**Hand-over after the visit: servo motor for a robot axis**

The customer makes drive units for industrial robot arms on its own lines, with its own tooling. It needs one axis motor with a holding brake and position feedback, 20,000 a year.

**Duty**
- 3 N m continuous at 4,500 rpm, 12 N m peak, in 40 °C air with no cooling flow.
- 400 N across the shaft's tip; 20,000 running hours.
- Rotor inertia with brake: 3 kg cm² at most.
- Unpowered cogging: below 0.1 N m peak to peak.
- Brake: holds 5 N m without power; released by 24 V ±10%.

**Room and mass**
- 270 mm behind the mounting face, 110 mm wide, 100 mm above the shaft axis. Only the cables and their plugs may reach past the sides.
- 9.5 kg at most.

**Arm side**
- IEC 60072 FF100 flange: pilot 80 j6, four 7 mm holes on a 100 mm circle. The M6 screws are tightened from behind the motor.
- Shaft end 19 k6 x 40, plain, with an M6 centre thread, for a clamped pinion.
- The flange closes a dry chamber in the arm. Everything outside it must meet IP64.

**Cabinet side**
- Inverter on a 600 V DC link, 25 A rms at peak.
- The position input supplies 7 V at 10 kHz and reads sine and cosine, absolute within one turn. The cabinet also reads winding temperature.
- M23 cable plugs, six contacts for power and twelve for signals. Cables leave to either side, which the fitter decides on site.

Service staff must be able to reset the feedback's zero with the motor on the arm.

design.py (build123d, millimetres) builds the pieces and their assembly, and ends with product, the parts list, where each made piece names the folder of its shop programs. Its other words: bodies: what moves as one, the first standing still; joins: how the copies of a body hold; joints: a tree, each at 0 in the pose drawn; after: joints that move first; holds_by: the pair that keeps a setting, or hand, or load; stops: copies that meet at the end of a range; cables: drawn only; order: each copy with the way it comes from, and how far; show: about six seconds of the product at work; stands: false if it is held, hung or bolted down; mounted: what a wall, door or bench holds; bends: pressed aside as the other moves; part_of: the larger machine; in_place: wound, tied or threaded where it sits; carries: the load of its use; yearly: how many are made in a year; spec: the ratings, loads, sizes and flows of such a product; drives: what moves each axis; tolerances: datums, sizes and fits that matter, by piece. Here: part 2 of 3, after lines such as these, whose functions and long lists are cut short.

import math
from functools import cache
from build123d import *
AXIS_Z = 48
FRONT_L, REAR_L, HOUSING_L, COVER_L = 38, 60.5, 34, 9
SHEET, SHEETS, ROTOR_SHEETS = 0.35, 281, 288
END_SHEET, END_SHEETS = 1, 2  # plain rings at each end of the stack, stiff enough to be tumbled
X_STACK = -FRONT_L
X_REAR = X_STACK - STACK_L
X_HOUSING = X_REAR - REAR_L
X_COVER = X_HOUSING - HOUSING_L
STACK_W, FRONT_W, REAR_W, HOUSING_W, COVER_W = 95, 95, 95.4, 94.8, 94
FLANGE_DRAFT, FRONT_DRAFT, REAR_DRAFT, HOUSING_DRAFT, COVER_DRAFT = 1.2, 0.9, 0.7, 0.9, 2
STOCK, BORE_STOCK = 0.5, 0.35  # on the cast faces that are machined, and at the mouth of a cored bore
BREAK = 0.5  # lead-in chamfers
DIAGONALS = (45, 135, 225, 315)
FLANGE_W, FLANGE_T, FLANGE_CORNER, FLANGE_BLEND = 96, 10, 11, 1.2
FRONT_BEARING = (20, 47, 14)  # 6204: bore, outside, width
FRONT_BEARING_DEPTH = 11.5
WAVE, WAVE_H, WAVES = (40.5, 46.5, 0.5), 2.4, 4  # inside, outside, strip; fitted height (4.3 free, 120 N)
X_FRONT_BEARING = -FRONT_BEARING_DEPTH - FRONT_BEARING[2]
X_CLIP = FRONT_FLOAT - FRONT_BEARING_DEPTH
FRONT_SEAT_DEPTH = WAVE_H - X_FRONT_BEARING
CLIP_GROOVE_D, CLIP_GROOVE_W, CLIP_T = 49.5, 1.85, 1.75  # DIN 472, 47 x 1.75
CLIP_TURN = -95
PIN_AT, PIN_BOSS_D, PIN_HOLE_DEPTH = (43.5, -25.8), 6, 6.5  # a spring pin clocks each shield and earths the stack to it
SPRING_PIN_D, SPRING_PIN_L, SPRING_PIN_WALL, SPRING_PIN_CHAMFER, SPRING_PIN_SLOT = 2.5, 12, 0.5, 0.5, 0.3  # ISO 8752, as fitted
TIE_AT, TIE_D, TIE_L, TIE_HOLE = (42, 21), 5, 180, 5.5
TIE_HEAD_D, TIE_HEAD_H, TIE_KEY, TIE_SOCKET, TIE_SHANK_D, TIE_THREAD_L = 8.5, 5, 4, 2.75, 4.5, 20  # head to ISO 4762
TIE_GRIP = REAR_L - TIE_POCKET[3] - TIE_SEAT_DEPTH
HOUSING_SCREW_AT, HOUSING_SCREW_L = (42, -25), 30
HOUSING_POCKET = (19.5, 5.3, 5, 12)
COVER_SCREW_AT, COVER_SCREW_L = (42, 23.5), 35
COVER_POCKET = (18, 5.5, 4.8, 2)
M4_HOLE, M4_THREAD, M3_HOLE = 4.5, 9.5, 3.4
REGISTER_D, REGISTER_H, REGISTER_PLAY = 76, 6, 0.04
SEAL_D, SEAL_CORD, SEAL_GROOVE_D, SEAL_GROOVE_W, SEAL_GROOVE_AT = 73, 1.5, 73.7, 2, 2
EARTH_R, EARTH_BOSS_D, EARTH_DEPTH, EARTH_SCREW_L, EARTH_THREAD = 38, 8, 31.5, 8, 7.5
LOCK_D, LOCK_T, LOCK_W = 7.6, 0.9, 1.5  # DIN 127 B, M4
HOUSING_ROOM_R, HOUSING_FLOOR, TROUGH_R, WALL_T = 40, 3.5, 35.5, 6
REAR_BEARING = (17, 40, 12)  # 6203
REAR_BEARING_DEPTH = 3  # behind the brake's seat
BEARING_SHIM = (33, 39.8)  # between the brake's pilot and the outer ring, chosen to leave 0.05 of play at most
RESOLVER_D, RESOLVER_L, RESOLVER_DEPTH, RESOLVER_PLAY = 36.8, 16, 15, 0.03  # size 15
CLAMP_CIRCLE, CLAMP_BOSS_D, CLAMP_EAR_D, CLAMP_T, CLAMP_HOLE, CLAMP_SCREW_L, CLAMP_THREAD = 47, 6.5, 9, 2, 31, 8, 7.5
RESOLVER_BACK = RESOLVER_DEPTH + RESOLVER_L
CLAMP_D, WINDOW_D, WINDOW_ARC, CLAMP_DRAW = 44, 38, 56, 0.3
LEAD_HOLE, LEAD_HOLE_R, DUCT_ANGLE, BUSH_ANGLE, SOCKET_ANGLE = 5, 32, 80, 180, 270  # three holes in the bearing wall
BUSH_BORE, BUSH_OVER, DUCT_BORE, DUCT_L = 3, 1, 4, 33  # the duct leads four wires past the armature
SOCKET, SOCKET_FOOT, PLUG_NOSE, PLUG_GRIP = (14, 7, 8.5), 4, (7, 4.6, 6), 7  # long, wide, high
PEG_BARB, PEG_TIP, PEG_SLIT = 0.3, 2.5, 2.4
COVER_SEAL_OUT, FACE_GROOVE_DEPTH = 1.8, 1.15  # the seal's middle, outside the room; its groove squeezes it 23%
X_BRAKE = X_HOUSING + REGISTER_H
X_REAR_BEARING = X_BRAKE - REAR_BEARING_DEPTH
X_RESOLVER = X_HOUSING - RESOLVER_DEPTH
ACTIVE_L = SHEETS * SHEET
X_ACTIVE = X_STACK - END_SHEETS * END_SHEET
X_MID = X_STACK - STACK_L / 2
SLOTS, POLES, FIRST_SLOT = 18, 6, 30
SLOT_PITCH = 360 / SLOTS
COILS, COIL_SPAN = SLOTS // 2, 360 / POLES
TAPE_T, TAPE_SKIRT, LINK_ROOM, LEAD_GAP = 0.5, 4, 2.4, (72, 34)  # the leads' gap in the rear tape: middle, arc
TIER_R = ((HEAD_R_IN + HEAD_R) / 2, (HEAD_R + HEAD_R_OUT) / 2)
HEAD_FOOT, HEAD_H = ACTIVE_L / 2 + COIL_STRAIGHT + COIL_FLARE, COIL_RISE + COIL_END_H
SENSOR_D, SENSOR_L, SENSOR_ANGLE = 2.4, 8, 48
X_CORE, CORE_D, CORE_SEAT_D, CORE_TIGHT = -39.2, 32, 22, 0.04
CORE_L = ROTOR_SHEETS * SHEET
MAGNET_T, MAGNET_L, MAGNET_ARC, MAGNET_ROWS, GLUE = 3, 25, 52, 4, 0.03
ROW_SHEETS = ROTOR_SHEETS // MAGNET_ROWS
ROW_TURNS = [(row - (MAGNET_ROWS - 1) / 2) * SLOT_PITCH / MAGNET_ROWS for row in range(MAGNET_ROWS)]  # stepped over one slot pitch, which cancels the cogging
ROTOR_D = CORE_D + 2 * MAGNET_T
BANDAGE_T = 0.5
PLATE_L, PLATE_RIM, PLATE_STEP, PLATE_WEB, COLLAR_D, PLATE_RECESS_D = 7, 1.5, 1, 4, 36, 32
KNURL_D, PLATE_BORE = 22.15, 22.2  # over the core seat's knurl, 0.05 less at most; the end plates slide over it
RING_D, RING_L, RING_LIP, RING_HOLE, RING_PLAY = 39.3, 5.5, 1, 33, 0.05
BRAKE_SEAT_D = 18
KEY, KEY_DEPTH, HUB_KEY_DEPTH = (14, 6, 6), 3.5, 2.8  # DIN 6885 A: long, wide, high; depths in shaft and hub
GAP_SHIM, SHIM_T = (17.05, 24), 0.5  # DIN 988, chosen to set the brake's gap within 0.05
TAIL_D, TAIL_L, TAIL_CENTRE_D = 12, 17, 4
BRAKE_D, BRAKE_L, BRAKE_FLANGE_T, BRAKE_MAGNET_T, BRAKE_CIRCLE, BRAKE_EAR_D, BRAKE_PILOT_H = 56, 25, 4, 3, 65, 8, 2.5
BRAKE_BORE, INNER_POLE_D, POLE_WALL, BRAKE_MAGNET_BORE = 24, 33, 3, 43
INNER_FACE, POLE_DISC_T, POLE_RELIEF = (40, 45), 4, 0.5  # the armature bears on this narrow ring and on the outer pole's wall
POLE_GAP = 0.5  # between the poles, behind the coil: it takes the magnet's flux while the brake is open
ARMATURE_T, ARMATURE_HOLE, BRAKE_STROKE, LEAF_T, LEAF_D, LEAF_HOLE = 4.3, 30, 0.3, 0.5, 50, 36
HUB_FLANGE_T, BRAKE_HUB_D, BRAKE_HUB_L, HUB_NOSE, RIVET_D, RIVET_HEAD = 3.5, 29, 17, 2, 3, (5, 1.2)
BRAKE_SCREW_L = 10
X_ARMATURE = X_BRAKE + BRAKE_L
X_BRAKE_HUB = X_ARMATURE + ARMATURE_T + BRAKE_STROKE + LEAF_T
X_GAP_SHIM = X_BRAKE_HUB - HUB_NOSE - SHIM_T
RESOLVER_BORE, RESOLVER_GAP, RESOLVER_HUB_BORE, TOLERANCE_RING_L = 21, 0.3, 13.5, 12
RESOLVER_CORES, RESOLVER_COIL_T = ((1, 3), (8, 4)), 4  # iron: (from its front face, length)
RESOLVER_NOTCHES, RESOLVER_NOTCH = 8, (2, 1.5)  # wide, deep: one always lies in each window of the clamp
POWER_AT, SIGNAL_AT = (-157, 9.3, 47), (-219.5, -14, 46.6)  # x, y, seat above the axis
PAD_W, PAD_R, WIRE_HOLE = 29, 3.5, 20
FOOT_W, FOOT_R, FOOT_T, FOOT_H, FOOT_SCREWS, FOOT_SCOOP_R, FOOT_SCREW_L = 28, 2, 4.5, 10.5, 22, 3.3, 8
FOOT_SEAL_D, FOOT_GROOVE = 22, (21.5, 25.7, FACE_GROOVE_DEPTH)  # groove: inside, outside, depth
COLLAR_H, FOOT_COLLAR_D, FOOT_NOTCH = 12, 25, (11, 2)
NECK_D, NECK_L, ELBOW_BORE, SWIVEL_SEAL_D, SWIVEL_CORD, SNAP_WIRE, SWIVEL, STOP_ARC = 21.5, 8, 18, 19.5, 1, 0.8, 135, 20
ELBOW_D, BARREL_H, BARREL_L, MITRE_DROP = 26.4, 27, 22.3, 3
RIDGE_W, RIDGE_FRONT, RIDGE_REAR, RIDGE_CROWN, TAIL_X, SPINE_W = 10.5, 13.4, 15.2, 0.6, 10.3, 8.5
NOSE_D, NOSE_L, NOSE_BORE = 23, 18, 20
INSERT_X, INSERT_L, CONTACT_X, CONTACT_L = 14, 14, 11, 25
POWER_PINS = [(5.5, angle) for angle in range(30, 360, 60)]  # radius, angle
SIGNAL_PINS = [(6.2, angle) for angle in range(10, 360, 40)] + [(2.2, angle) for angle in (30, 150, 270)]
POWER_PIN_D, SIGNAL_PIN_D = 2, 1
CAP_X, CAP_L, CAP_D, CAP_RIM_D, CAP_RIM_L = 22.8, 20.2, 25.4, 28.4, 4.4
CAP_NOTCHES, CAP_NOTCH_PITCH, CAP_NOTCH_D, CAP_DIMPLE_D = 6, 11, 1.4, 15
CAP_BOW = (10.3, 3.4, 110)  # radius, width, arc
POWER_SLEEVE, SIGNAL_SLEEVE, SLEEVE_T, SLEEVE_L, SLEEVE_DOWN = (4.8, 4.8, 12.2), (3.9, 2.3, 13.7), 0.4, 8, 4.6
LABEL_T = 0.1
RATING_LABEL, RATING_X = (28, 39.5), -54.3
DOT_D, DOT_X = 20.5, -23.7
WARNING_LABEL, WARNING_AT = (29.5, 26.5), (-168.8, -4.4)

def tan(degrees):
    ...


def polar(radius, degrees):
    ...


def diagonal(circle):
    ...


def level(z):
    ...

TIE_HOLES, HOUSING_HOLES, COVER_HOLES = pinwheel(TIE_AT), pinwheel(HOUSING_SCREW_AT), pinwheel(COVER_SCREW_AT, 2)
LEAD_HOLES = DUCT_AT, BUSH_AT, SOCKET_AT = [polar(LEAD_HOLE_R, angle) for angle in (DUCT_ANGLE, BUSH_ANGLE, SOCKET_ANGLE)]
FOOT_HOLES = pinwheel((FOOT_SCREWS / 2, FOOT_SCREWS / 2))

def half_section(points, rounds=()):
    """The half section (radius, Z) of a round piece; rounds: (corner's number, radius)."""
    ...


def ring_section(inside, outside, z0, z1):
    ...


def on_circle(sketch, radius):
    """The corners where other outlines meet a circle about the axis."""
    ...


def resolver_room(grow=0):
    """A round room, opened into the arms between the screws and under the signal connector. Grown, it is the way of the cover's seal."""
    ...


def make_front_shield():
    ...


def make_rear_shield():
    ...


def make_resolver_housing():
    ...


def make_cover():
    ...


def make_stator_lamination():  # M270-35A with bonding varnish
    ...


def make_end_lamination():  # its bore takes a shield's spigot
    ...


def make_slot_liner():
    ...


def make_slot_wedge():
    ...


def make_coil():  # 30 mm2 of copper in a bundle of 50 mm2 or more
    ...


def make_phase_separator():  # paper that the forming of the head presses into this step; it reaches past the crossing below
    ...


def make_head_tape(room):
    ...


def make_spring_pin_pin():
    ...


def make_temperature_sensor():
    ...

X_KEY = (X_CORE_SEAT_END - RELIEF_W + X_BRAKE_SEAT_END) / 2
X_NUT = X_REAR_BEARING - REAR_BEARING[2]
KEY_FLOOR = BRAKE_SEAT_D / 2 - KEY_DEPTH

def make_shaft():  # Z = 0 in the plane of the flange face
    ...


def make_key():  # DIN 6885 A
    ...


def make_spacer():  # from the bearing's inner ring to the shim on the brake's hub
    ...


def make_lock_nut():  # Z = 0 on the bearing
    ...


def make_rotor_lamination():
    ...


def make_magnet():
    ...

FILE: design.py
def make_rotor_end_plate():  # Z = 0 against the core; its recess takes the balancing putty
    bore, rim, collar = PLATE_BORE / 2, ROTOR_D / 2, COLLAR_D / 2
    with BuildPart() as plate:
        revolve(half_section([(bore + BREAK, 0), (rim, 0), (rim, PLATE_RIM), (collar, PLATE_RIM + PLATE_STEP), (collar, PLATE_L), (PLATE_RECESS_D / 2, PLATE_L),
                              (PLATE_RECESS_D / 2, PLATE_WEB), (bore + BREAK, PLATE_WEB), (bore, PLATE_WEB - BREAK), (bore, BREAK)]), Axis.Z)
    return plate.part


def make_bandage():
    path = [(ROTOR_D / 2, 0), (ROTOR_D / 2, CORE_L / 2 + PLATE_RIM), (COLLAR_D / 2, CORE_L / 2 + PLATE_RIM + PLATE_STEP), (COLLAR_D / 2, CORE_L / 2 + PLATE_L - 1)]
    with BuildPart() as bandage:
        revolve(half_section(path + [(r + BANDAGE_T, z) for r, z in path[::-1]]), Axis.Z)
        mirror(about=Plane.XY)
    return bandage.part


RING_BORE = COLLAR_D + 2 * BANDAGE_T + RING_PLAY


def make_bandage_ring():  # Z = 0 at its lip's inner face
    mouth = RING_LIP - RING_L
    with BuildPart() as ring:
        revolve(half_section([(RING_HOLE / 2, 0), (RING_BORE / 2, 0), (RING_BORE / 2, mouth + 0.3), (RING_BORE / 2 + 0.3, mouth), (RING_D / 2, mouth),
                              (RING_D / 2, RING_LIP - 0.3), (RING_D / 2 - 0.3, RING_LIP), (RING_HOLE / 2, RING_LIP)]), Axis.Z)
    return ring.part


# ======== Bearings, clips and seals

def race_diameters(size):
    """Where the inner ring ends, and where the outer one begins."""
    bore, outside, _ = size
    return bore + 0.27 * (outside - bore), outside - 0.35 * (outside - bore)


def ball_track(size):  # the room that the balls sweep
    bore, outside, width = size
    with BuildPart() as track:
        with Locations((0, 0, width / 2)):
            Torus((bore + outside) / 4, 0.147 * (outside - bore))
    return track.part


def make_bearing_inner(size):
    bore, _, width = size
    with BuildPart() as ring:
        revolve(ring_section(bore, race_diameters(size)[0], 0, width), Axis.Z)
        chamfer(ring.edges().filter_by(GeomType.CIRCLE).group_by(SortBy.RADIUS)[0], 0.8)
        add(ball_track(size), mode=Mode.SUBTRACT)
    return ring.part


def make_bearing_outer(size):  # with the room of balls and cage
    _, outside, width = size
    inner, outer = race_diameters(size)
    with BuildPart() as ring:
        revolve(ring_section(inner, outside, 0, width), Axis.Z)
        chamfer(ring.edges().filter_by(GeomType.CIRCLE).group_by(SortBy.RADIUS)[-1], 0.8)
        for z in (0, width - 1.5):
            revolve(ring_section(inner, outer, z, z + 1.5), Axis.Z, mode=Mode.SUBTRACT)
        add(ball_track(size))
    return ring.part


def make_bearing_seal(size):
    inner, outer = (d / 2 for d in race_diameters(size))
    with BuildPart() as seal:
        revolve(half_section([(inner + 0.05, 0), (outer, 0), (outer, 1.3), (inner + 1.5, 1.3), (inner + 1, 0.8), (inner + 0.05, 1.1)]), Axis.Z)
    return seal.part


def make_bore_circlip():  # DIN 472, 47 x 1.75
    outer, lug, back, hole, gap = CLIP_GROOVE_D / 2, 6.4, 4.4, 2.5, 10
    reach, across = outer - lug + hole, gap / 2 + hole
    turn = math.asin(across / reach)
    with BuildPart() as ring:
        with BuildSketch() as flat:
            Circle(outer + back)
            with Locations((0, -0.2 * back)):
                Circle(outer - 0.8 * back, mode=Mode.SUBTRACT)  # off centre: the ring thins towards its lugs
            with Locations(Rot(0, 0, math.degrees(turn))):
                with Locations((-gap / 4, -outer)):
                    Rectangle(2 * hole + gap / 2, 2 * lug)
            mirror(about=Plane.YZ)
            Circle(outer, mode=Mode.INTERSECT)
            Rectangle(gap, 2 * outer, align=(Align.CENTER, Align.MAX), mode=Mode.SUBTRACT)
            fillet(flat.vertices(), 0.2 * back)
            with Locations(*[(side * across, -reach * math.cos(turn)) for side in (-1, 1)]):
                Circle(hole / 2, mode=Mode.SUBTRACT)
        extrude(amount=CLIP_T)
    return ring.part


def make_waved_ring(inside, outside, thickness, height, waves=3):  # a crest at +X
    wave = (height - thickness) / 2
    rims = [Edge.make_spline([(*polar(d / 2, a), wave + wave * math.cos(math.radians(waves * a))) for a in range(0, 360, 5)], periodic=True) for d in (inside, outside)]
    with BuildPart() as ring:
        extrude(Face.make_surface_from_curves(*rims), amount=thickness, dir=(0, 0, 1))
    return ring.part


def make_o_ring(bore, cord):
    with BuildPart() as ring:
        Torus((bore + cord) / 2, cord / 2)
    return ring.part


def make_cover_seal():  # an O-ring laid into the cover's groove
    way = resolver_room(COVER_SEAL_OUT).wire()
    with BuildPart() as ring:
        with BuildSketch(Plane(way @ 0, z_dir=way % 0)):
            Circle(SEAL_CORD / 2)
        sweep(path=way)
    return ring.part


def make_plain_ring(inside, outside, length):
    with BuildPart() as ring:
        revolve(ring_section(inside, outside, 0, length), Axis.Z)
    return ring.part


# ======== Brake, bought: unpowered, its magnet pulls the armature onto the poles; the coil cancels that field

def make_brake_inner_pole():  # with the flange; Z = 0 on the bearing wall
    bore, tube, pilot = BRAKE_BORE / 2, INNER_POLE_D / 2, (REAR_BEARING[1] - REGISTER_PLAY) / 2
    inside, outside = (d / 2 for d in INNER_FACE)
    with BuildPart() as pole:
        with BuildSketch():
            Circle(BRAKE_D / 2)
            with PolarLocations(BRAKE_CIRCLE / 2 - BRAKE_EAR_D / 2, 4, start_angle=DIAGONALS[0]):
                SlotOverall(2 * BRAKE_EAR_D, BRAKE_EAR_D)
            with Locations(*diagonal(BRAKE_CIRCLE)):
                Circle(M3_HOLE / 2, mode=Mode.SUBTRACT)
            Circle(bore, mode=Mode.SUBTRACT)
        extrude(amount=BRAKE_FLANGE_T)
        revolve(half_section([(bore, 0), (tube, 0), (tube, BRAKE_L - POLE_DISC_T), (outside, BRAKE_L - POLE_DISC_T), (outside, BRAKE_L), (inside, BRAKE_L),
                              (inside, BRAKE_L - POLE_RELIEF), (bore, BRAKE_L - POLE_RELIEF)]), Axis.Z)
        revolve(half_section([(pilot - POLE_WALL, 0), (pilot - POLE_WALL, -BRAKE_PILOT_H), (pilot - BREAK, -BRAKE_PILOT_H), (pilot, BREAK - BRAKE_PILOT_H), (pilot, 0)]), Axis.Z)
    return pole.part


POLE_BACK = BRAKE_FLANGE_T + BRAKE_MAGNET_T


def make_brake_magnet():
    with BuildPart() as magnet:
        revolve(ring_section(BRAKE_MAGNET_BORE, BRAKE_D - 1, BRAKE_FLANGE_T, POLE_BACK), Axis.Z)
    return magnet.part


def make_brake_outer_pole():
    with BuildPart() as pole:
        revolve(ring_section(INNER_POLE_D + 2 * POLE_GAP, BRAKE_D, POLE_BACK, BRAKE_L), Axis.Z)
        revolve(ring_section(0, BRAKE_D - 2 * POLE_WALL, POLE_BACK + POLE_WALL, BRAKE_L), Axis.Z, mode=Mode.SUBTRACT)
    return pole.part


def make_brake_coil():
    with BuildPart() as coil:
        revolve(ring_section(INNER_POLE_D, BRAKE_D - 2 * POLE_WALL, POLE_BACK + POLE_WALL, BRAKE_L - POLE_DISC_T), Axis.Z)
        fillet(coil.edges().filter_by(GeomType.CIRCLE), 1)
    return coil.part


RIVET_R = (LEAF_D + LEAF_HOLE) / 4


def make_brake_armature():  # Z = 0 on the poles
    with BuildPart() as armature:
        revolve(ring_section(ARMATURE_HOLE, BRAKE_D, 0, ARMATURE_T), Axis.Z)
        with PolarLocations(RIVET_R, 3, start_angle=60):  # rivets that hold it on the spring
            with Locations((0, 0, ARMATURE_T + LEAF_T)):
                Cylinder(RIVET_HEAD[0] / 2, RIVET_HEAD[1], align=(Align.CENTER, Align.CENTER, Align.MIN))
                Cylinder(RIVET_D / 2, LEAF_T, align=(Align.CENTER, Align.CENTER, Align.MAX))
        with Locations(level(ARMATURE_T)):  # room for the hub's rivets
            with PolarLocations(RIVET_R, 3):
                Hole(RIVET_HEAD[0] / 2 + BREAK, 2 * RIVET_HEAD[1])
    return armature.part


def make_brake_spring():
    with BuildPart() as spring:
        add(make_waved_ring(LEAF_HOLE, LEAF_D, LEAF_T, LEAF_T + BRAKE_STROKE))
        with PolarLocations(RIVET_R, 6):
            Hole(RIVET_D / 2)
    return spring.part


def make_brake_hub():  # Z = 0 on the spring; bore 18 H7 with a keyway
    bore = BRAKE_SEAT_D / 2
    with BuildPart() as hub:
        revolve(half_section([(bore, -HUB_NOSE), (BRAKE_HUB_D / 2, -HUB_NOSE), (BRAKE_HUB_D / 2, 0), (LEAF_D / 2 + 1, 0), (LEAF_D / 2 + 1, HUB_FLANGE_T), (BRAKE_HUB_D / 2, HUB_FLANGE_T),
                              (BRAKE_HUB_D / 2, BRAKE_HUB_L), (bore + 0.3, BRAKE_HUB_L), (bore, BRAKE_HUB_L - 0.3)], [(5, 1.5)]), Axis.Z)
        Box(KEY[1], bore + HUB_KEY_DEPTH, 2 * BRAKE_HUB_L, align=(Align.CENTER, Align.MIN, Align.CENTER), mode=Mode.SUBTRACT)
        with PolarLocations(RIVET_R, 3):  # rivets that hold the spring
            Cylinder(RIVET_D / 2, LEAF_T, align=(Align.CENTER, Align.CENTER, Align.MAX))
            with Locations((0, 0, -LEAF_T)):
                Cylinder(RIVET_HEAD[0] / 2, RIVET_HEAD[1], align=(Align.CENTER, Align.CENTER, Align.MAX))
        with PolarLocations(RIVET_R, 3, start_angle=60):  # room for the armature's rivets
            Hole(RIVET_HEAD[0] / 2 + BREAK, HUB_FLANGE_T)
    return hub.part


# ======== Resolver, bought: rotary transformer in front, wound stack behind it; Z = 0 at its front face

RESOLVER_CASE_BORE, RESOLVER_ROTOR_D = CLAMP_HOLE - 1, RESOLVER_BORE - 2 * RESOLVER_GAP
RESOLVER_SLEEVE_D = RESOLVER_HUB_BORE + 2
RESOLVER_COILS = ((sum(RESOLVER_CORES[0]), RESOLVER_CORES[1][0]), (sum(RESOLVER_CORES[1]), RESOLVER_L))


def make_resolver_stator():
    with BuildPart() as stator:
        revolve(ring_section(RESOLVER_CASE_BORE, RESOLVER_D, -RESOLVER_L, 0), Axis.Z)
        chamfer(stator.edges().filter_by(GeomType.CIRCLE).group_by(SortBy.RADIUS)[-1], BREAK)
        for start, length in RESOLVER_CORES:
            revolve(ring_section(RESOLVER_BORE, RESOLVER_CASE_BORE, -start - length, -start), Axis.Z)
        with Locations(level(-RESOLVER_L)):  # notches by which it is turned
            with PolarLocations(RESOLVER_D / 2, RESOLVER_NOTCHES):
                Box(RESOLVER_D - CLAMP_HOLE, RESOLVER_NOTCH[0], 2 * RESOLVER_NOTCH[1], mode=Mode.SUBTRACT)
    return stator.part


def make_resolver_rotor():
    with BuildPart() as rotor:
        revolve(ring_section(RESOLVER_HUB_BORE, RESOLVER_SLEEVE_D, -RESOLVER_L, 0), Axis.Z)
        for start, length in RESOLVER_CORES:
            revolve(ring_section(RESOLVER_SLEEVE_D, RESOLVER_ROTOR_D, -start - length, -start), Axis.Z)
    return rotor.part


def make_resolver_coil(inside, outside):
    with BuildPart() as coil:
        revolve(ring_section(inside, outside, -RESOLVER_COIL_T, 0), Axis.Z)
        fillet(coil.edges().filter_by(GeomType.CIRCLE), 0.6)
    return coil.part


def make_tolerance_ring():  # a split strip with pressed waves
    strip = 0.2
    with BuildPart() as ring:
        revolve(ring_section(TAIL_D - 0.03, TAIL_D + 2 * strip, -TOLERANCE_RING_L, 0), Axis.Z)
        with BuildSketch(level(-1.5)):
            with PolarLocations(TAIL_D / 2, 12, start_angle=15):
                Circle((RESOLVER_HUB_BORE - TAIL_D) / 2 + 0.15)
            Circle(RESOLVER_HUB_BORE / 2 + 0.015, mode=Mode.INTERSECT)
            Circle(TAIL_D / 2, mode=Mode.SUBTRACT)
        extrude(amount=3 - TOLERANCE_RING_L)
        Box(TAIL_D, 0.8, TOLERANCE_RING_L, align=(Align.MIN, Align.CENTER, Align.MAX), mode=Mode.SUBTRACT)
    return ring.part


def clamp_opening():
    """The clamp's hole, with two windows over the resolver's rim."""
    with BuildSketch() as opening:
        Circle(CLAMP_HOLE / 2)
        with PolarLocations(0, 2):
            add(sector(WINDOW_D / 2, 0, WINDOW_ARC))
        fillet([v for v in opening.vertices() if abs(v.Y) > 1], CLAMP_T / 2)
    return opening.sketch


def make_resolver_clamp():
    with BuildPart() as plate:
        with BuildSketch() as flat:
            Circle(CLAMP_D / 2)
            with PolarLocations(CLAMP_CIRCLE / 2 - CLAMP_EAR_D / 2, 4, start_angle=DIAGONALS[0]):
                SlotOverall(2 * CLAMP_EAR_D, CLAMP_EAR_D)
            fillet(on_circle(flat, CLAMP_D / 2), 1.5)
            add(clamp_opening(), mode=Mode.SUBTRACT)
            with Locations(*diagonal(CLAMP_CIRCLE)):
                Circle(M3_HOLE / 2, mode=Mode.SUBTRACT)
        extrude(amount=CLAMP_T)
    return plate.part


# ======== Inner plug pair, bought: Z = 0 on the bearing wall, the plug toward +X

PLUG_FACE, PLUG_Z = (SOCKET[0] - PLUG_GRIP) / 2, SOCKET_FOOT + SOCKET[2] / 2
PLUG_END = PLUG_FACE + PLUG_GRIP


def plug_nose(play):
    """Its cut corner keys it."""
    with BuildSketch(Plane((PLUG_FACE, 0, PLUG_Z), x_dir=(0, 1, 0), z_dir=(1, 0, 0))) as section:
        Rectangle(PLUG_NOSE[1] + play, PLUG_NOSE[2] + play)
        chamfer(section.vertices().group_by(Axis.Y)[-1].sort_by(Axis.X)[-1], 1.2)
    return section.sketch


def make_inner_socket():  # with a foot and a split peg, whose barbs snap behind the wall
    stem, barb = LEAD_HOLE / 2 - 0.05, LEAD_HOLE / 2 + PEG_BARB
    with BuildPart() as socket:
        with Locations((PLUG_FACE, 0, PLUG_Z)):
            Box(*SOCKET, align=(Align.MAX, Align.CENTER, Align.CENTER))
        extrude(plug_nose(0.1), amount=-PLUG_NOSE[0], mode=Mode.SUBTRACT)
        Box(SOCKET[1], LEAD_HOLE, SOCKET_FOOT, align=(Align.CENTER, Align.CENTER, Align.MIN))
        revolve(half_section([(0, 0), (stem, 0), (stem, -WALL_T), (barb, -WALL_T), (stem - BREAK, -WALL_T - PEG_TIP), (0, -WALL_T - PEG_TIP)]), Axis.Z)
        Box(PEG_SLIT, 2 * barb, WALL_T + PEG_TIP, align=(Align.CENTER, Align.CENTER, Align.MAX), mode=Mode.SUBTRACT)
        with GridLocations(1, LEAD_HOLE, 1, 2):
            Box(2 * barb, PEG_SLIT, WALL_T + PEG_TIP, align=(Align.CENTER, Align.CENTER, Align.MAX), mode=Mode.SUBTRACT)
    return socket.part


def make_inner_plug():
    with BuildPart() as plug:
        with Locations((PLUG_FACE, 0, PLUG_Z)):
            Box(PLUG_GRIP, *SOCKET[1:], align=(Align.MIN, Align.CENTER, Align.CENTER))
        extrude(plug_nose(0), amount=-PLUG_NOSE[0])
    return plug.part


# ======== Connectors, bought: built upright on the foot's underside, the mouth toward +X

BARREL = Plane((0, 0, BARREL_H), x_dir=(0, 1, 0), z_dir=(1, 0, 0))
MITRE = Plane((0, 0, BARREL_H - MITRE_DROP), z_dir=(1, 0, 1))
NECK_END = COLLAR_H - NECK_L
SNAP_RING_Z, SWIVEL_SEAL_Z, STOP_Z = NECK_END + 1.5, NECK_END + 4.3, COLLAR_H - 1.5
HOOD_TOP = BARREL_H + RIDGE_REAR - 0.2
HOOD_SCREW = (5.6, 1.4, 2.5, 4)  # head, its height, shank, length


def sector(radius, middle, arc):
    with BuildSketch() as fan:
        with BuildLine():
            rim = CenterArc((0, 0), radius, middle - arc / 2, arc)
            Polyline(rim @ 1, (0, 0), rim @ 0)
        make_face()
    return fan.sketch


def make_connector_foot():
    with BuildPart() as foot:
        with BuildSketch():
            RectangleRounded(FOOT_W, FOOT_W, FOOT_R)
        extrude(amount=FOOT_H)
        chamfer(foot.faces().sort_by(Axis.Z)[-1].edges(), 1)
        with BuildSketch(level(FOOT_T)):  # scoops for the screw heads
            with GridLocations(FOOT_SCREWS + 2 * FOOT_SCOOP_R, FOOT_SCREWS + 2 * FOOT_SCOOP_R, 2, 2):
                RectangleRounded(4 * FOOT_SCOOP_R, 4 * FOOT_SCOOP_R, FOOT_SCOOP_R)
        extrude(amount=FOOT_H, mode=Mode.SUBTRACT)
        Cylinder(FOOT_COLLAR_D / 2, COLLAR_H, align=(Align.CENTER, Align.CENTER, Align.MIN))
        with Locations((0, FOOT_COLLAR_D / 2, FOOT_H - FOOT_NOTCH[1])):  # notch in one flank, under the collar
            Box(FOOT_NOTCH[0], FOOT_W, FOOT_NOTCH[1], align=(Align.CENTER, Align.MIN, Align.MIN), mode=Mode.SUBTRACT)
        with Locations(*FOOT_HOLES):
            Hole(M3_HOLE / 2, FOOT_T)
        # Inside: the swivel's bore, the track of its stop, the grooves of snap ring and seal
        revolve(half_section([(0, 0), (WIRE_HOLE / 2, 0), (WIRE_HOLE / 2, NECK_END - 0.2), (NECK_D / 2, NECK_END - 0.2), (NECK_D / 2, COLLAR_H), (0, COLLAR_H)]), Axis.Z, mode=Mode.SUBTRACT)
        extrude(level(COLLAR_H) * sector(NECK_D / 2 + 0.9, 0, 2 * SWIVEL + STOP_ARC), amount=STOP_Z - COLLAR_H - 0.1, mode=Mode.SUBTRACT)
        revolve(ring_section(0, NECK_D + SNAP_WIRE, SNAP_RING_Z - SNAP_WIRE / 2, SNAP_RING_Z + SNAP_WIRE / 2), Axis.Z, mode=Mode.SUBTRACT)
        revolve(ring_section(*FOOT_GROOVE[:2], 0, FOOT_GROOVE[2]), Axis.Z, mode=Mode.SUBTRACT)
    return foot.part


def elbow_passage():
    with BuildPart() as passage:
        Cylinder(ELBOW_BORE / 2, BARREL_H + ELBOW_BORE / 2 - 1, align=(Align.CENTER, Align.CENTER, Align.MIN))
        bore = half_section([(0, 0), (ELBOW_BORE / 2 + 0.3, 0), (ELBOW_BORE / 2 + 0.3, INSERT_X), (NOSE_BORE / 2, INSERT_X), (NOSE_BORE / 2, BARREL_L + NOSE_L), (0, BARREL_L + NOSE_L)])
        revolve(BARREL * bore, Axis(BARREL.origin, BARREL.z_dir))
    return passage.part


@cache
def make_connector_elbow():
    neck = NECK_D / 2 - 0.03
    with BuildPart() as elbow:
        with BuildSketch(level(COLLAR_H)):
            Circle(ELBOW_D / 2)
            with Locations((-TAIL_X, 0)):  # spine for the hood's screw
                Circle(SPINE_W / 2)
        extrude(amount=HOOD_TOP - COLLAR_H)
        split(bisect_by=MITRE, keep=Keep.BOTTOM)
        revolve(ring_section(0, 2 * neck, NECK_END, COLLAR_H), Axis.Z)  # neck with its grooves and stop lug
        revolve(ring_section(SWIVEL_SEAL_D + 0.4, NECK_D, SWIVEL_SEAL_Z - 0.7, SWIVEL_SEAL_Z + 0.7), Axis.Z, mode=Mode.SUBTRACT)
        revolve(ring_section(NECK_D - 2 * SNAP_WIRE, NECK_D, SNAP_RING_Z - SNAP_WIRE / 2, SNAP_RING_Z + SNAP_WIRE / 2), Axis.Z, mode=Mode.SUBTRACT)
        extrude(level(STOP_Z) * sector(NECK_D / 2 + 0.8, 0, STOP_ARC), amount=COLLAR_H - STOP_Z)
        add(elbow_passage(), mode=Mode.SUBTRACT)
        add(Pos(-TAIL_X, 0, HOOD_TOP) * hood_screw_room(), mode=Mode.SUBTRACT)
    return elbow.part


def hood_section(ridge):
    """The barrel, with flanks that rise to the crowned ridge."""
    r, edge = ELBOW_D / 2, (RIDGE_W / 2, ridge - RIDGE_CROWN)
    touch = polar(r, math.degrees(math.atan2(edge[1], edge[0]) - math.acos(r / math.hypot(*edge))))
    with BuildSketch() as section:
        with BuildLine():
            Line(touch, edge)
            ThreePointArc(edge, (0, ridge), (-edge[0], edge[1]))
            Line((-edge[0], edge[1]), (-touch[0], touch[1]))
            ThreePointArc((-touch[0], touch[1]), (0, -r), touch)
        make_face()
    return section.sketch


def hood_screw_room():
    head, high, shank, length = HOOD_SCREW
    with BuildPart() as room:
        revolve(half_section([(0, 1), (head / 2 + 0.3, 1), (head / 2 + 0.3, -high), (shank / 2, -high), (shank / 2, -high - length), (0, -high - length)]), Axis.Z)
    return room.part

@cache
def make_connector_hood():
    back, tail = -TAIL_X - RIDGE_W / 2, RIDGE_W - 0.7
    slope = math.degrees(math.atan2(RIDGE_REAR - RIDGE_FRONT, BARREL_L - back))
    ridge = Plane((BARREL_L, 0, BARREL_H + RIDGE_FRONT), x_dir=(1, 0, -tan(slope)), z_dir=(tan(slope), 0, 1))
    with BuildPart() as hood:
        loft([BARREL.offset(x) * hood_section(height).face() for x, height in ((back, RIDGE_REAR), (BARREL_L, RIDGE_FRONT))], ruled=True)
        with BuildSketch():  # it narrows to a round tail
            with BuildLine():
                nose = CenterArc((-TAIL_X, 0), tail / 2, 140, 80)
                for end, side in ((nose @ 0, 1), (nose @ 1, -1)):
                    flank = TangentArc(end, (0, side * ELBOW_D / 2 + side * 0.2), tangent=(nose % (side < 0)) * -side)
                    Line(flank @ 1, (BARREL_L, (flank @ 1).Y))
                Line((BARREL_L, -ELBOW_D / 2 - 0.2), (BARREL_L, ELBOW_D / 2 + 0.2))
            make_face()
        extrude(amount=2 * HOOD_TOP, mode=Mode.INTERSECT)
        split(bisect_by=MITRE, keep=Keep.TOP)
        with BuildSketch(BARREL.offset(BARREL_L)):  # thread M23 x 1, under the cap
            Circle(NOSE_D / 2)
        extrude(amount=NOSE_L)
        add(elbow_passage(), mode=Mode.SUBTRACT)
        add(Pos(-TAIL_X, 0, HOOD_TOP) * hood_screw_room(), mode=Mode.SUBTRACT)
        with BuildSketch(BARREL.offset(-2)):  # fine grip ribs along the flanks
            with Locations(*[polar(ELBOW_D / 2, 90 + side * angle) for side in (-1, 1) for angle in (36, 47, 66)]):
                Circle(0.55)
        extrude(amount=BARREL_L + 1)
        with BuildSketch(ridge.offset(-RIDGE_CROWN)):  # the arrow that shows the key, a raised ring and the bow behind it
            with Locations((-3.5, 0)):
                RegularPolygon(2.5, 3)
            with Locations((-BARREL_L, 0)):
                Circle(2.8)
                Circle(2.1, mode=Mode.SUBTRACT)
            SlotArc(Edge.make_circle(5.6, Plane((-BARREL_L, 0, 0)), 140, 220), 0.6)
        extrude(amount=RIDGE_CROWN + 0.2)
    return hood.part


def make_snap_ring():  # keeps the elbow in the foot
    with BuildPart() as ring:
        with BuildSketch(Plane.XZ):
            with Locations(((NECK_D - 0.05) / 2, 0)):
                Circle(SNAP_WIRE / 2)
        revolve(axis=Axis.Z, revolution_arc=345)
    return ring.part


def make_hood_screw():
    head, high, shank, length = HOOD_SCREW
    with BuildPart() as screw:
        revolve(half_section([(0, 0), (head / 2, 0), (head / 2, -high), (shank / 2, -high), (shank / 2, -high - length), (0, -high - length)], [(1, 0.4)]), Axis.Z)
        with BuildSketch():
            RegularPolygon(1.2, 6, major_radius=False)
        extrude(amount=-1, mode=Mode.SUBTRACT)
    return screw.part


def make_connector_insert(pins, diameter):  # along Z from its back face, with the key that clocks the plug
    with BuildPart() as insert:
        revolve(ring_section(0, NOSE_BORE, 0, INSERT_L), Axis.Z)
        with Locations((0, NOSE_BORE / 2 - 1, INSERT_L)):
            Box(2, 1.6, 8, align=(Align.CENTER, Align.CENTER, Align.MIN))
        with Locations(*[polar(*pin) for pin in pins]):
            Hole(diameter / 2, INSERT_L)
    return insert.part


def make_contact(diameter):  # along Z from the end of its crimp barrel
    barrel, r = INSERT_X - CONTACT_X, diameter / 2
    with BuildPart() as pin:
        revolve(half_section([(0, 0), (r + 0.5, 0), (r + 0.5, barrel), (r, barrel), (r, CONTACT_L), (0, CONTACT_L)], [(4, 0.8 * r)]), Axis.Z)
    return pin.part


def make_transport_cap():  # along Z from its mouth
    bore, rim, inside = NOSE_D / 2 - 0.02, CAP_L - CAP_RIM_L, BARREL_L + NOSE_L - CAP_X
    with BuildPart() as cap:
        revolve(half_section([(bore + BREAK, 0), (CAP_D / 2, 0), (CAP_D / 2, rim), (CAP_RIM_D / 2, rim), (CAP_RIM_D / 2, CAP_L), (CAP_DIMPLE_D / 2, CAP_L), (CAP_DIMPLE_D / 2 - 0.3, CAP_L - 0.3),
                              (0, CAP_L - 0.3), (0, inside), (bore, inside), (bore, BREAK)], [(1, 0.4), (3, 0.4), (4, 0.6)]), Axis.Z)
        with BuildSketch(level(rim)):  # four groups of grip notches
            for turn in range(0, 360, 90):
                with PolarLocations(CAP_RIM_D / 2 + 0.1, CAP_NOTCHES, start_angle=turn - (CAP_NOTCHES - 1) * CAP_NOTCH_PITCH / 2, angular_range=CAP_NOTCHES * CAP_NOTCH_PITCH):
                    Circle(CAP_NOTCH_D / 2)
        extrude(amount=CAP_RIM_L, mode=Mode.SUBTRACT)
        with BuildSketch(level(CAP_L)):  # a sunk bow beside the dimple
            SlotArc(Edge.make_circle(CAP_BOW[0], Plane.XY, -CAP_BOW[2] / 2, CAP_BOW[2] / 2), CAP_BOW[1])
        extrude(amount=-0.3, mode=Mode.SUBTRACT)
    return cap.part


# ======== Screws, lug and labels

def shank_points(size, length):
    return [(size / 2, 0), (size / 2, 0.12 * size - length), (0.38 * size, -length), (0, -length)]


def make_cap_screw(size, length):  # ISO 4762
    head, key = {3: (5.5, 2.5), 4: (7, 3)}[size]
    with BuildPart() as screw:
        revolve(half_section([(0, size), (0.45 * head, size), (head / 2, 0.9 * size), (head / 2, 0), *shank_points(size, length)]), Axis.Z)
        with BuildSketch(level(size)):
            RegularPolygon(key / 2, 6, major_radius=False)
        extrude(amount=-0.55 * size, mode=Mode.SUBTRACT)
    return screw.part


def tie_screw_head():
    """Half section from the axis to the shank."""
    head, shank = TIE_HEAD_D / 2, TIE_SHANK_D / 2
    return [(0, TIE_HEAD_H), (head - BREAK, TIE_HEAD_H), (head, TIE_HEAD_H - BREAK), (head, 0.2), (head - 0.2, 0), (shank + 0.25, 0), (shank, -0.25)]


def make_tie_screw():  # class 8.8; the shank stays at the wire's size
    shank, thread, start = TIE_SHANK_D / 2, TIE_D / 2, TIE_THREAD_L - TIE_L
    with BuildPart() as screw:
        revolve(half_section([*tie_screw_head(), (shank, start), (thread, start), (thread, -TIE_L), (0, -TIE_L)]), Axis.Z)
        with BuildSketch(level(TIE_HEAD_H)):
            RegularPolygon(TIE_KEY / 2, 6, major_radius=False)
        extrude(amount=-TIE_SOCKET, mode=Mode.SUBTRACT)
    return screw.part


def make_pan_screw(length):  # ISO 7045, M4
    head, high = 8, 3.1
    with BuildPart() as screw:
        revolve(half_section([(0, high), (head / 2, high), (head / 2, 0), *shank_points(4, length)], [(1, 1.6)]), Axis.Z)
        with BuildSketch(level(high)):
            Rectangle(4.4, 0.9)
            Rectangle(0.9, 4.4)
        extrude(amount=-1.8, mode=Mode.SUBTRACT)
    return screw.part


def make_lock_washer():  # pressed flat
    with BuildPart() as washer:
        revolve(ring_section(LOCK_D - 2 * LOCK_W, LOCK_D, 0, LOCK_T), Axis.Z)
        with Locations(Location((LOCK_D / 2, 0, LOCK_T / 2), (30, 0, 0))):  # the slanting split
            Box(LOCK_D / 2, 0.3, 4 * LOCK_T, mode=Mode.SUBTRACT)
    return washer.part


LUG_T, LUG_REACH, LUG_TUBE = 1.6, 14, 4.2


def make_earth_lug():
    palm, barrel = 8, 7
    with BuildPart() as lug:
        with BuildSketch():
            Circle(palm / 2)
            Rectangle(palm / 2 + 0.1, palm, align=(Align.MIN, Align.CENTER))
            Circle(4.3 / 2, mode=Mode.SUBTRACT)
        extrude(amount=LUG_T)
        with BuildSketch(Plane.YZ.offset(palm / 2)):
            with Locations((0, LUG_T / 2)):
                RectangleRounded(palm, LUG_T, 0.2 * LUG_T)
        with BuildSketch(Plane.YZ.offset(LUG_REACH - barrel)):
            with Locations((0, LUG_TUBE / 2)):
                RectangleRounded(LUG_TUBE, LUG_TUBE, LUG_TUBE / 2 - 0.02)
        loft()
        with BuildSketch(Plane.YZ.offset(LUG_REACH - barrel)):
            with Locations((0, LUG_TUBE / 2)):
                Circle(LUG_TUBE / 2)
        extrude(amount=barrel)
        with BuildSketch(Plane.YZ.offset(LUG_REACH)):
            with Locations((0, LUG_TUBE / 2)):
                Circle(2.6 / 2)
        extrude(amount=-barrel, mode=Mode.SUBTRACT)
    return lug.part


def make_lead_sleeve(thick, wide):  # drawn flat round its leads
    with BuildPart() as sleeve:
        with BuildSketch():
            RectangleRounded(thick + 2 * SLEEVE_T, wide + 2 * SLEEVE_T, 1 + SLEEVE_T)
            RectangleRounded(thick, wide, 1, mode=Mode.SUBTRACT)
        extrude(amount=SLEEVE_L)
    return sleeve.part


def make_label(length, width, radius):
    with BuildPart() as label:
        with BuildSketch():
            RectangleRounded(length, width, radius)
        extrude(amount=LABEL_T)
    return label.part


def make_dot_label():
    with BuildPart() as label:
        with BuildSketch():
            Circle(DOT_D / 2)
        extrude(amount=LABEL_T)
    return label.part


# ======== Places

def at(x, turn=0, point=(0, 0)):
    """On the axis (or at a point beside it) with Z forward."""
    return Location(Plane((x, point[0], AXIS_Z + point[1]), x_dir=(0, 1, 0), z_dir=(1, 0, 0))) * Rot(0, 0, turn)


def back(x, point=(0, 0)):
    """The same with Z rearward."""
    return at(x, 0, point) * Rot(0, 180, 0)


def on_seat(place, x=0, y=0, z=0):
    return Pos(place[0] + x, place[1] + y, AXIS_Z + place[2] + z)


def in_barrel(place, along, point=(0, 0)):
    return on_seat(place) * Location(BARREL) * Pos(*point, along)


SLOT_TURNS = [FIRST_SLOT + k * SLOT_PITCH for k in range(SLOTS)]
COIL_TURNS = SLOT_TURNS[::2]
X_COIL_END = X_MID - HEAD_FOOT - HEAD_H
X_WALL = X_BRAKE - WALL_T
X_EARTH = X_REAR - EARTH_DEPTH
LUG_TURN = 108
CONNECTORS = (POWER_AT, SIGNAL_AT)

if __name__ == "__main__":
    stator_lamination, end_lamination, rotor_lamination = make_stator_lamination(), make_end_lamination(), make_rotor_lamination()
    liner, wedge, coil, magnet = make_slot_liner(), make_slot_wedge(), make_coil(), make_magnet()
    separator, spring_pin = make_phase_separator(), make_spring_pin_pin()
    end_plate, bandage_ring = make_rotor_end_plate(), make_bandage_ring()
    front_seal, rear_seal = make_bearing_seal(FRONT_BEARING), make_bearing_seal(REAR_BEARING)
    stator_coil, rotor_coil = make_resolver_coil(RESOLVER_BORE + 1, RESOLVER_CASE_BORE), make_resolver_coil(RESOLVER_SLEEVE_D, RESOLVER_ROTOR_D - 1)
    foot, elbow, hood, hood_screw, cap = make_connector_foot(), make_connector_elbow(), make_connector_hood(), make_hood_screw(), make_transport_cap()
    foot_seal, swivel_seal, snap_ring = make_o_ring(FOOT_SEAL_D, SEAL_CORD), make_o_ring(SWIVEL_SEAL_D, SWIVEL_CORD), make_snap_ring()
    power_contact, signal_contact = make_contact(POWER_PIN_D), make_contact(SIGNAL_PIN_D)
    tie_screw, housing_screw, cover_screw = make_tie_screw(), make_cap_screw(4, HOUSING_SCREW_L), make_pan_screw(COVER_SCREW_L)
    foot_screw, brake_screw, clamp_screw = make_cap_screw(3, FOOT_SCREW_L), make_cap_screw(3, BRAKE_SCREW_L), make_cap_screw(3, CLAMP_SCREW_L)
    dot_z = AXIS_Z + FRONT_W / 2 + (DOT_X + FLANGE_T - FLANGE_BLEND) * tan(FRONT_DRAFT)
    warning_y = REAR_W / 2 + (WARNING_AT[0] - X_REAR - STOCK) * tan(REAR_DRAFT)

    assembly = Compound(children=[
        at(0) * make_front_shield(),  # Front shield-1
        at(X_REAR) * make_rear_shield(),  # Rear shield-1
        at(X_HOUSING) * make_resolver_housing(),  # Resolver housing-1
        at(X_COVER) * make_cover(),  # Cover-1
        at(X_COVER - FACE_GROOVE_DEPTH / 2) * make_cover_seal(),  # Cover O-ring-1
        at(X_HOUSING + SEAL_GROOVE_AT + SEAL_GROOVE_W / 2) * make_o_ring(SEAL_D, SEAL_CORD),  # Housing O-ring-1
        *[back(X_REAR - TIE_GRIP, p) * tie_screw for p in TIE_HOLES],  # Tie screw
        *[back(X_COVER + HOUSING_POCKET[3], p) * housing_screw for p in HOUSING_HOLES],  # Housing screw
        *[back(X_COVER - COVER_L + COVER_POCKET[3], p) * cover_screw for p in COVER_HOLES],  # Cover screw
        *[at(x - k * END_SHEET) * end_lamination for x in (X_STACK, X_ACTIVE - ACTIVE_L) for k in range(1, END_SHEETS + 1)],  # End lamination
        *[at(X_ACTIVE - k * SHEET) * stator_lamination for k in range(1, SHEETS + 1)],  # Stator lamination
        *[at(X_MID, turn) * liner for turn in SLOT_TURNS],  # Slot liner
        *[at(X_MID, turn) * wedge for turn in SLOT_TURNS],  # Slot wedge
        *[at(X_MID, turn) * coil for turn in COIL_TURNS],  # Stator coil
        *[at(x, turn) * separator for x in (X_MID + HEAD_FOOT, X_COIL_END) for turn in COIL_TURNS],  # Phase separator
        at(X_MID + HEAD_FOOT) * make_head_tape(0),  # Front head tape-1
        back(X_MID - HEAD_FOOT) * make_head_tape(LINK_ROOM),  # Rear head tape-1
        *[at(x + SPRING_PIN_L / 2, 0, PIN_AT) * spring_pin for x in (X_STACK, X_REAR)],  # Spring pin
        at(X_COIL_END - SENSOR_D / 2, SENSOR_ANGLE, polar(TIER_R[1], SENSOR_ANGLE)) * make_temperature_sensor(),  # Temperature sensor-1
        at(X_EARTH, LUG_TURN, (EARTH_R, 0)) * make_earth_lug(),  # Earth lug-1
        at(X_EARTH + LUG_T, 0, (EARTH_R, 0)) * make_lock_washer(),  # Lock washer-1
        at(X_EARTH + LUG_T + LOCK_T, 0, (EARTH_R, 0)) * make_pan_screw(EARTH_SCREW_L),  # Earth screw-1
        at(0) * make_shaft(),  # Shaft-1
        *[at(X_CORE - (k + 1) * SHEET, ROW_TURNS[k // ROW_SHEETS]) * rotor_lamination for k in range(ROTOR_SHEETS)],  # Rotor lamination
        *[at(X_CORE - (row + 0.5) * ROW_SHEETS * SHEET - MAGNET_L / 2, turn + pole * 360 / POLES) * magnet for row, turn in enumerate(ROW_TURNS) for pole in range(POLES)],  # Rotor magnet
        at(X_CORE) * end_plate,  # Rotor end plate-1
        back(X_CORE - CORE_L) * end_plate,  # Rotor end plate-2
        at(X_CORE - CORE_L / 2) * make_bandage(),  # Rotor bandage-1
        at(X_CORE + PLATE_L) * bandage_ring,  # Bandage ring-1
        back(X_CORE - CORE_L - PLATE_L) * bandage_ring,  # Bandage ring-2
        at(X_FRONT_BEARING) * make_bearing_outer(FRONT_BEARING),  # Front bearing outer ring-1
        at(X_FRONT_BEARING) * make_bearing_inner(FRONT_BEARING),  # Front bearing inner ring-1
        at(-FRONT_BEARING_DEPTH - 1.5) * front_seal,  # Front bearing seal-1
        back(X_FRONT_BEARING + 1.5) * front_seal,  # Front bearing seal-2
        at(-FRONT_SEAT_DEPTH) * make_waved_ring(*WAVE, WAVE_H, WAVES),  # Wave spring washer-1
        at(X_CLIP, CLIP_TURN) * make_bore_circlip(),  # Bore circlip-1
        at(X_NUT) * make_bearing_outer(REAR_BEARING),  # Rear bearing outer ring-1
        at(X_NUT) * make_bearing_inner(REAR_BEARING),  # Rear bearing inner ring-1
        at(X_REAR_BEARING - 1.5) * rear_seal,  # Rear bearing seal-1
        back(X_NUT + 1.5) * rear_seal,  # Rear bearing seal-2
        at(X_REAR_BEARING) * make_plain_ring(*BEARING_SHIM, REAR_BEARING_DEPTH - BRAKE_PILOT_H),  # Bearing shim-1
        back(X_NUT) * make_lock_nut(),  # Lock nut, thread lock-1
        at(X_REAR_BEARING) * make_spacer(),  # Spacer-1
        at(X_GAP_SHIM) * make_plain_ring(*GAP_SHIM, SHIM_T),  # Brake gap shim-1
        Pos(X_KEY, 0, AXIS_Z + KEY_FLOOR) * make_key(),  # Parallel key-1
        at(X_BRAKE) * make_brake_inner_pole(),  # Brake inner pole-1
        at(X_BRAKE) * make_brake_outer_pole(),  # Brake outer pole-1
        at(X_BRAKE) * make_brake_magnet(),  # Brake magnet-1
        at(X_BRAKE) * make_brake_coil(),  # Brake coil-1
        *[at(X_BRAKE + BRAKE_FLANGE_T, 0, p) * brake_screw for p in diagonal(BRAKE_CIRCLE)],  # Brake screw, thread lock
        at(X_ARMATURE) * make_brake_armature(),  # Brake armature-1
        at(X_ARMATURE + ARMATURE_T) * make_brake_spring(),  # Brake spring-1
        at(X_BRAKE_HUB) * make_brake_hub(),  # Brake hub-1
        at(X_RESOLVER) * make_resolver_stator(),  # Resolver stator-1
        *[at(X_RESOLVER - start) * stator_coil for start, _ in RESOLVER_COILS],  # Resolver stator winding
        at(X_RESOLVER) * make_resolver_rotor(),  # Resolver rotor-1
        *[at(X_RESOLVER - start) * rotor_coil for start, _ in RESOLVER_COILS],  # Resolver rotor winding
        at(X_RESOLVER - (RESOLVER_L - TOLERANCE_RING_L) / 2) * make_tolerance_ring(),  # Tolerance ring-1
        back(X_HOUSING - RESOLVER_BACK) * make_resolver_clamp(),  # Resolver clamp-1
        *[back(X_HOUSING - RESOLVER_BACK - CLAMP_T, p) * clamp_screw for p in diagonal(CLAMP_CIRCLE)],  # Clamp screw, thread lock
        at(X_WALL - BUSH_OVER, 0, BUSH_AT) * make_plain_ring(BUSH_BORE, LEAD_HOLE + 0.1, WALL_T + 2 * BUSH_OVER),  # Lead bush-1
        at(X_WALL - BUSH_OVER, 0, DUCT_AT) * make_plain_ring(DUCT_BORE, LEAD_HOLE - GLUE, DUCT_L),  # Lead duct-1
        back(X_WALL, SOCKET_AT) * Rot(0, 0, 180) * make_inner_socket(),  # Inner socket-1
        back(X_WALL, SOCKET_AT) * Rot(0, 0, 180) * make_inner_plug(),  # Inner plug-1
        on_seat(POWER_AT) * foot,  # Power connector foot-1
        on_seat(POWER_AT) * elbow,  # Power connector elbow-1
        on_seat(POWER_AT) * hood,  # Power connector hood-1
        on_seat(POWER_AT, x=-TAIL_X, z=HOOD_TOP) * hood_screw,  # Power hood screw-1
        on_seat(POWER_AT, z=SWIVEL_SEAL_Z) * swivel_seal,  # Power swivel seal-1
        on_seat(POWER_AT, z=SNAP_RING_Z) * snap_ring,  # Power snap ring-1
        in_barrel(POWER_AT, INSERT_X) * make_connector_insert(POWER_PINS, POWER_PIN_D),  # Power insert-1
        *[in_barrel(POWER_AT, CONTACT_X, polar(*pin)) * power_contact for pin in POWER_PINS],  # Power contact
        on_seat(SIGNAL_AT) * foot,  # Signal connector foot-1
        on_seat(SIGNAL_AT) * elbow,  # Signal connector elbow-1
        on_seat(SIGNAL_AT) * hood,  # Signal connector hood-1
        on_seat(SIGNAL_AT, x=-TAIL_X, z=HOOD_TOP) * hood_screw,  # Signal hood screw-1
        on_seat(SIGNAL_AT, z=SWIVEL_SEAL_Z) * swivel_seal,  # Signal swivel seal-1
        on_seat(SIGNAL_AT, z=SNAP_RING_Z) * snap_ring,  # Signal snap ring-1
        in_barrel(SIGNAL_AT, INSERT_X) * make_connector_insert(SIGNAL_PINS, SIGNAL_PIN_D),  # Signal insert-1
        *[in_barrel(SIGNAL_AT, CONTACT_X, polar(*pin)) * signal_contact for pin in SIGNAL_PINS],  # Signal contact
        on_seat(POWER_AT, x=-POWER_SLEEVE[0], z=-SLEEVE_DOWN) * make_lead_sleeve(*POWER_SLEEVE[1:]),  # Power lead sleeve-1
        on_seat(SIGNAL_AT, x=-SIGNAL_SLEEVE[0], z=-SLEEVE_DOWN) * make_lead_sleeve(*SIGNAL_SLEEVE[1:]),  # Signal lead sleeve-1
        *[on_seat(place, z=FOOT_GROOVE[2] / 2) * foot_seal for place in CONNECTORS],  # Foot O-ring
        *[on_seat(place, *p, FOOT_T) * foot_screw for place in CONNECTORS for p in FOOT_HOLES],  # Foot screw, thread lock
        *[in_barrel(place, CAP_X) * cap for place in CONNECTORS],  # Transport cap
        Pos(RATING_X, 0, AXIS_Z + STACK_W / 2) * make_label(*RATING_LABEL, 1.5),  # Rating label-1
        Pos(DOT_X, 0, dot_z) * Rot(0, -FRONT_DRAFT, 0) * make_dot_label(),  # Dot label-1
        Pos(WARNING_AT[0], warning_y, AXIS_Z + WARNING_AT[1]) * Rot(0, 0, REAR_DRAFT) * Rot(-90, 0, 0) * make_label(*WARNING_LABEL, 0.5),  # Warning label-1
    ])


# ======== Leads

PHASE_D, LINK_D, BRAKE_LEAD_D, SIGNAL_LEAD_D = 2.2, 1.3, 1.4, 1  # over the insulation: 1.5 mm2, sleeved winding wire, 0.5 mm2, 0.14 mm2


def spot(x, radius, angle):
    y, z = polar(radius, angle)
    return Vector(x, y, AXIS_Z + z)


def lead(diameter, colour, corners, end_body="frame"):
    """A lead along straight runs, with a bend of a little over three diameters at each corner. Its last bend lies on end_body."""
    ways = [(b - a).normalized() for a, b in zip(corners, corners[1:])]
    through = [["frame", corners[0], ways[0]]]
    for corner, before, after in zip(corners[1:], ways, ways[1:]):
        reach = 3.2 * diameter * tan(before.get_angle(after) / 2)
        through += [["frame", corner - before * reach, before], ["frame", corner + after * reach, after]]
    through.append(["frame", corners[-1], ways[-1]])
    for point in through[-3:]:
        point[0] = end_body
    return {"d": diameter, "finish": colour, "through": through}


def to_contact(place, pin, behind, start):
    """Corners of the last stretch: up from the height start through foot and elbow, then forward into a contact."""
    y, z = polar(*pin)
    x, y, seat = place[0], place[1] + y, AXIS_Z + place[2]
    return [Vector(x - behind, y, AXIS_Z + start), Vector(x - behind, y, seat + BARREL_H + z), Vector(x + CONTACT_X, y, seat + BARREL_H + z)]


def bow(x, radii, start, end, step=20):
    """Corners along a spiral about the axis."""
    steps = max(round(abs(end - start) / step), 1)
    return [spot(x, radii[0] + (radii[1] - radii[0]) * k / steps, start + (end - start) * k / steps) for k in range(steps + 1)]


def coil_link(start, end, radii):
    """From the end of one coil to another, flat on the rear head and under its tape."""
    corners = bow(X_COIL_END - LINK_ROOM / 2, radii, start, end, 10)
    return lead(LINK_D, "yellow glass sleeving", [spot(X_COIL_END, radii[0], start), *corners[1:-1], spot(X_COIL_END, radii[1], end)])


def through_duct(across, up):
    """Corners from the inner plug, round the bearing hub and forward through the duct. The bow is the length that lets the housing stand off."""
    x, radius, place = X_WALL - PLUG_Z + 1.5 * across, LEAD_HOLE_R + 1.5 * up, Vector(0, DUCT_AT[0] + 0.75 * across, AXIS_Z + DUCT_AT[1] + 0.75 * up)
    return [Vector(x, PLUG_END, AXIS_Z - radius), Vector(x, PLUG_END + 5, AXIS_Z - radius), *bow(x, (radius, radius), -40, DUCT_ANGLE - 25),
            place + (x, 0, 0), place + (X_WALL + DUCT_L, 0, 0)]


def from_socket(across, up, end):
    """Corners from the inner socket round the other side of the hub."""
    x, radius = X_WALL - PLUG_Z + 1.5 * across, LEAD_HOLE_R + 1.5 * up
    return [Vector(x, -PLUG_END, AXIS_Z - radius), Vector(x, -PLUG_END - 5, AXIS_Z - radius), *bow(x, (radius - 0.5, radius - 1), 220, end)]


def leads():
    first, last, lie = *TIER_R, X_COIL_END - LINK_ROOM / 2
    u, v, w = COIL_TURNS[:3]
    phase = lambda pin, start: to_contact(POWER_AT, POWER_PINS[pin], POWER_AT[0] - lie, start)
    power = [
        lead(PHASE_D, "brown PTFE", [spot(X_COIL_END, first, u), spot(lie, first, u + 9), *phase(5, 28.5)], "power elbow"),
        lead(PHASE_D, "black PTFE", [spot(X_COIL_END, first, v), spot(lie - 0.2, first + 3, v + 3), *phase(4, 41)], "power elbow"),
        lead(PHASE_D, "grey PTFE", [spot(X_COIL_END, first, w), spot(lie, first + 0.5, w - 12), *phase(3, 32)], "power elbow"),
    ]
    tube = Vector(X_EARTH + LUG_TUBE / 2, EARTH_R, AXIS_Z)
    out = Vector(0, *polar(1, LUG_TURN))
    rise = to_contact(POWER_AT, POWER_PINS[0], 5.9, 41)
    power.append(lead(PHASE_D, "green-yellow PTFE", [tube + out * (LUG_REACH - 4), tube + out * (LUG_REACH + 7), spot(X_EARTH + 6.5, 35, 62), *rise], "power elbow"))
    for pin, side, colour in ((1, 1, "red PTFE"), (2, -1, "blue PTFE")):
        rise = to_contact(POWER_AT, POWER_PINS[pin], 6.3, DUCT_AT[1] + 2)
        power.append(lead(BRAKE_LEAD_D, colour, [*through_duct(side, 1)[:-1], Vector(rise[0].X, DUCT_AT[0] + 0.75 * side, AXIS_Z + DUCT_AT[1] + 0.75),
                                                 rise[0] + (0, 0, 6), *rise[1:]], "power elbow"))
        corners = from_socket(side, 1, BUSH_ANGLE + 20)
        bush = Vector(0, BUSH_AT[0] + 0.75 * side, AXIS_Z + BUSH_AT[1])
        power.append(lead(BRAKE_LEAD_D, colour, [*corners, bush + (corners[0].X, 0, 0), bush + (X_BRAKE + BRAKE_FLANGE_T, 0, 0), spot(X_BRAKE + BRAKE_L / 2, BRAKE_D / 2, BUSH_ANGLE + 3 * side)]))
    links = [coil_link(turn + COIL_SPAN, turn + 2 * COIL_SPAN, (last, first)) for turn in COIL_TURNS[:6]]
    star = [coil_link(turn + COIL_SPAN - 6, turn + COIL_SPAN + 26, (last, last)) for turn in COIL_TURNS[6:8]]
    signal = []
    for pin, colour in ((0, "red"), (1, "white"), (3, "black"), (4, "yellow"), (9, "blue"), (10, "brown")):
        rise = to_contact(SIGNAL_AT, SIGNAL_PINS[pin], 4.5, 30)
        y = rise[0].Y - SIGNAL_AT[1]
        face, turn, z = X_RESOLVER - RESOLVER_L, X_COVER - 1.5, math.sqrt(13**2 - y * y)
        signal.append(lead(SIGNAL_LEAD_D, colour + " PTFE", [Vector(face, y, AXIS_Z + z), Vector(turn, y, AXIS_Z + z), Vector(turn, rise[0].Y / 2 + y / 2, rise[0].Z - 1), *rise], "signal elbow"))
    for pin, side in ((6, -1), (7, 1)):
        sensor = [spot(lie - 1.2 - side * 0.6, last + side * 0.6, SENSOR_ANGLE + 16), spot(lie, last + side * 0.6, SENSOR_ANGLE + 6)]
        *run, mouth = through_duct(side, -1)
        signal.append(lead(SIGNAL_LEAD_D, "white PTFE", [*run, mouth + (2, 0, 0), *sensor]))
        signal.append(lead(SIGNAL_LEAD_D, "white PTFE", [*from_socket(side, -1, 140), *to_contact(SIGNAL_AT, SIGNAL_PINS[pin], 3.3, 31)], "signal elbow"))
    return power + links + star + signal


# ======== Product

def copies(name, count, first=1):
    return [f"{name}-{k}" for k in range(first, first + count)]


def put(names, way, travel, **words):
    return {"put": [names] if isinstance(names, str) else names, "from": way, "travel": travel, **words}


def stacked(sheets):
    return [{"put": sheets[:1]}] + [put(sheet, REARWARD, 2) for sheet in sheets[1:]]


def bought(name, material, finish, grams, **words):
    return {"bought": name, "material": material, "finish": finish, "grams": grams, **words}


def connector_pieces(kind, name, insert, contact_grams):
    return {
        f"{kind} connector foot": bought(name, "zinc", "black paint", 22),
        f"{kind} connector elbow": bought(name, "zinc", "black paint", 25),
        f"{kind} connector hood": bought(name, "zinc", "black paint", 45),
        f"{kind} hood screw": bought(name, "steel", "black paint", 0.4),
        f"{kind} swivel seal": bought(name, "rubber FKM", "black rubber", 0.1),
        f"{kind} snap ring": bought(name, "stainless spring steel 301", "stainless steel", 0.25, flexible=True),
        f"{kind} insert": bought(name, "PBT-GF30 V0", insert, 6),
        f"{kind} contact": bought(name, "brass C360", "gold", contact_grams),
    }


def swivelling(kind, contacts):
    return [f"{kind} connector elbow-1", f"{kind} connector hood-1", f"{kind} hood screw-1", f"{kind} swivel seal-1", f"{kind} snap ring-1", f"{kind} insert-1", *copies(f"{kind} contact", len(contacts))]


FORWARD, REARWARD, UP = [1, 0, 0], [-1, 0, 0], [0, 0, 1]
END_STACK = copies("End lamination", 2 * END_SHEETS)
STATOR_STACK = END_STACK[:END_SHEETS] + copies("Stator lamination", SHEETS) + END_STACK[END_SHEETS:]
ROTOR_STACK = copies("Rotor lamination", ROTOR_SHEETS)
MAGNETS = copies("Rotor magnet", POLES * MAGNET_ROWS)
LINERS, WEDGES, WINDING = copies("Slot liner", SLOTS), copies("Slot wedge", SLOTS), copies("Stator coil", COILS)
SEPARATORS = copies("Phase separator", 2 * COILS)
BRAKE_BODY = ["Brake inner pole-1", "Brake outer pole-1", "Brake magnet-1", "Brake coil-1"]
RESOLVER_STATOR = ["Resolver stator-1", *copies("Resolver stator winding", 2)]
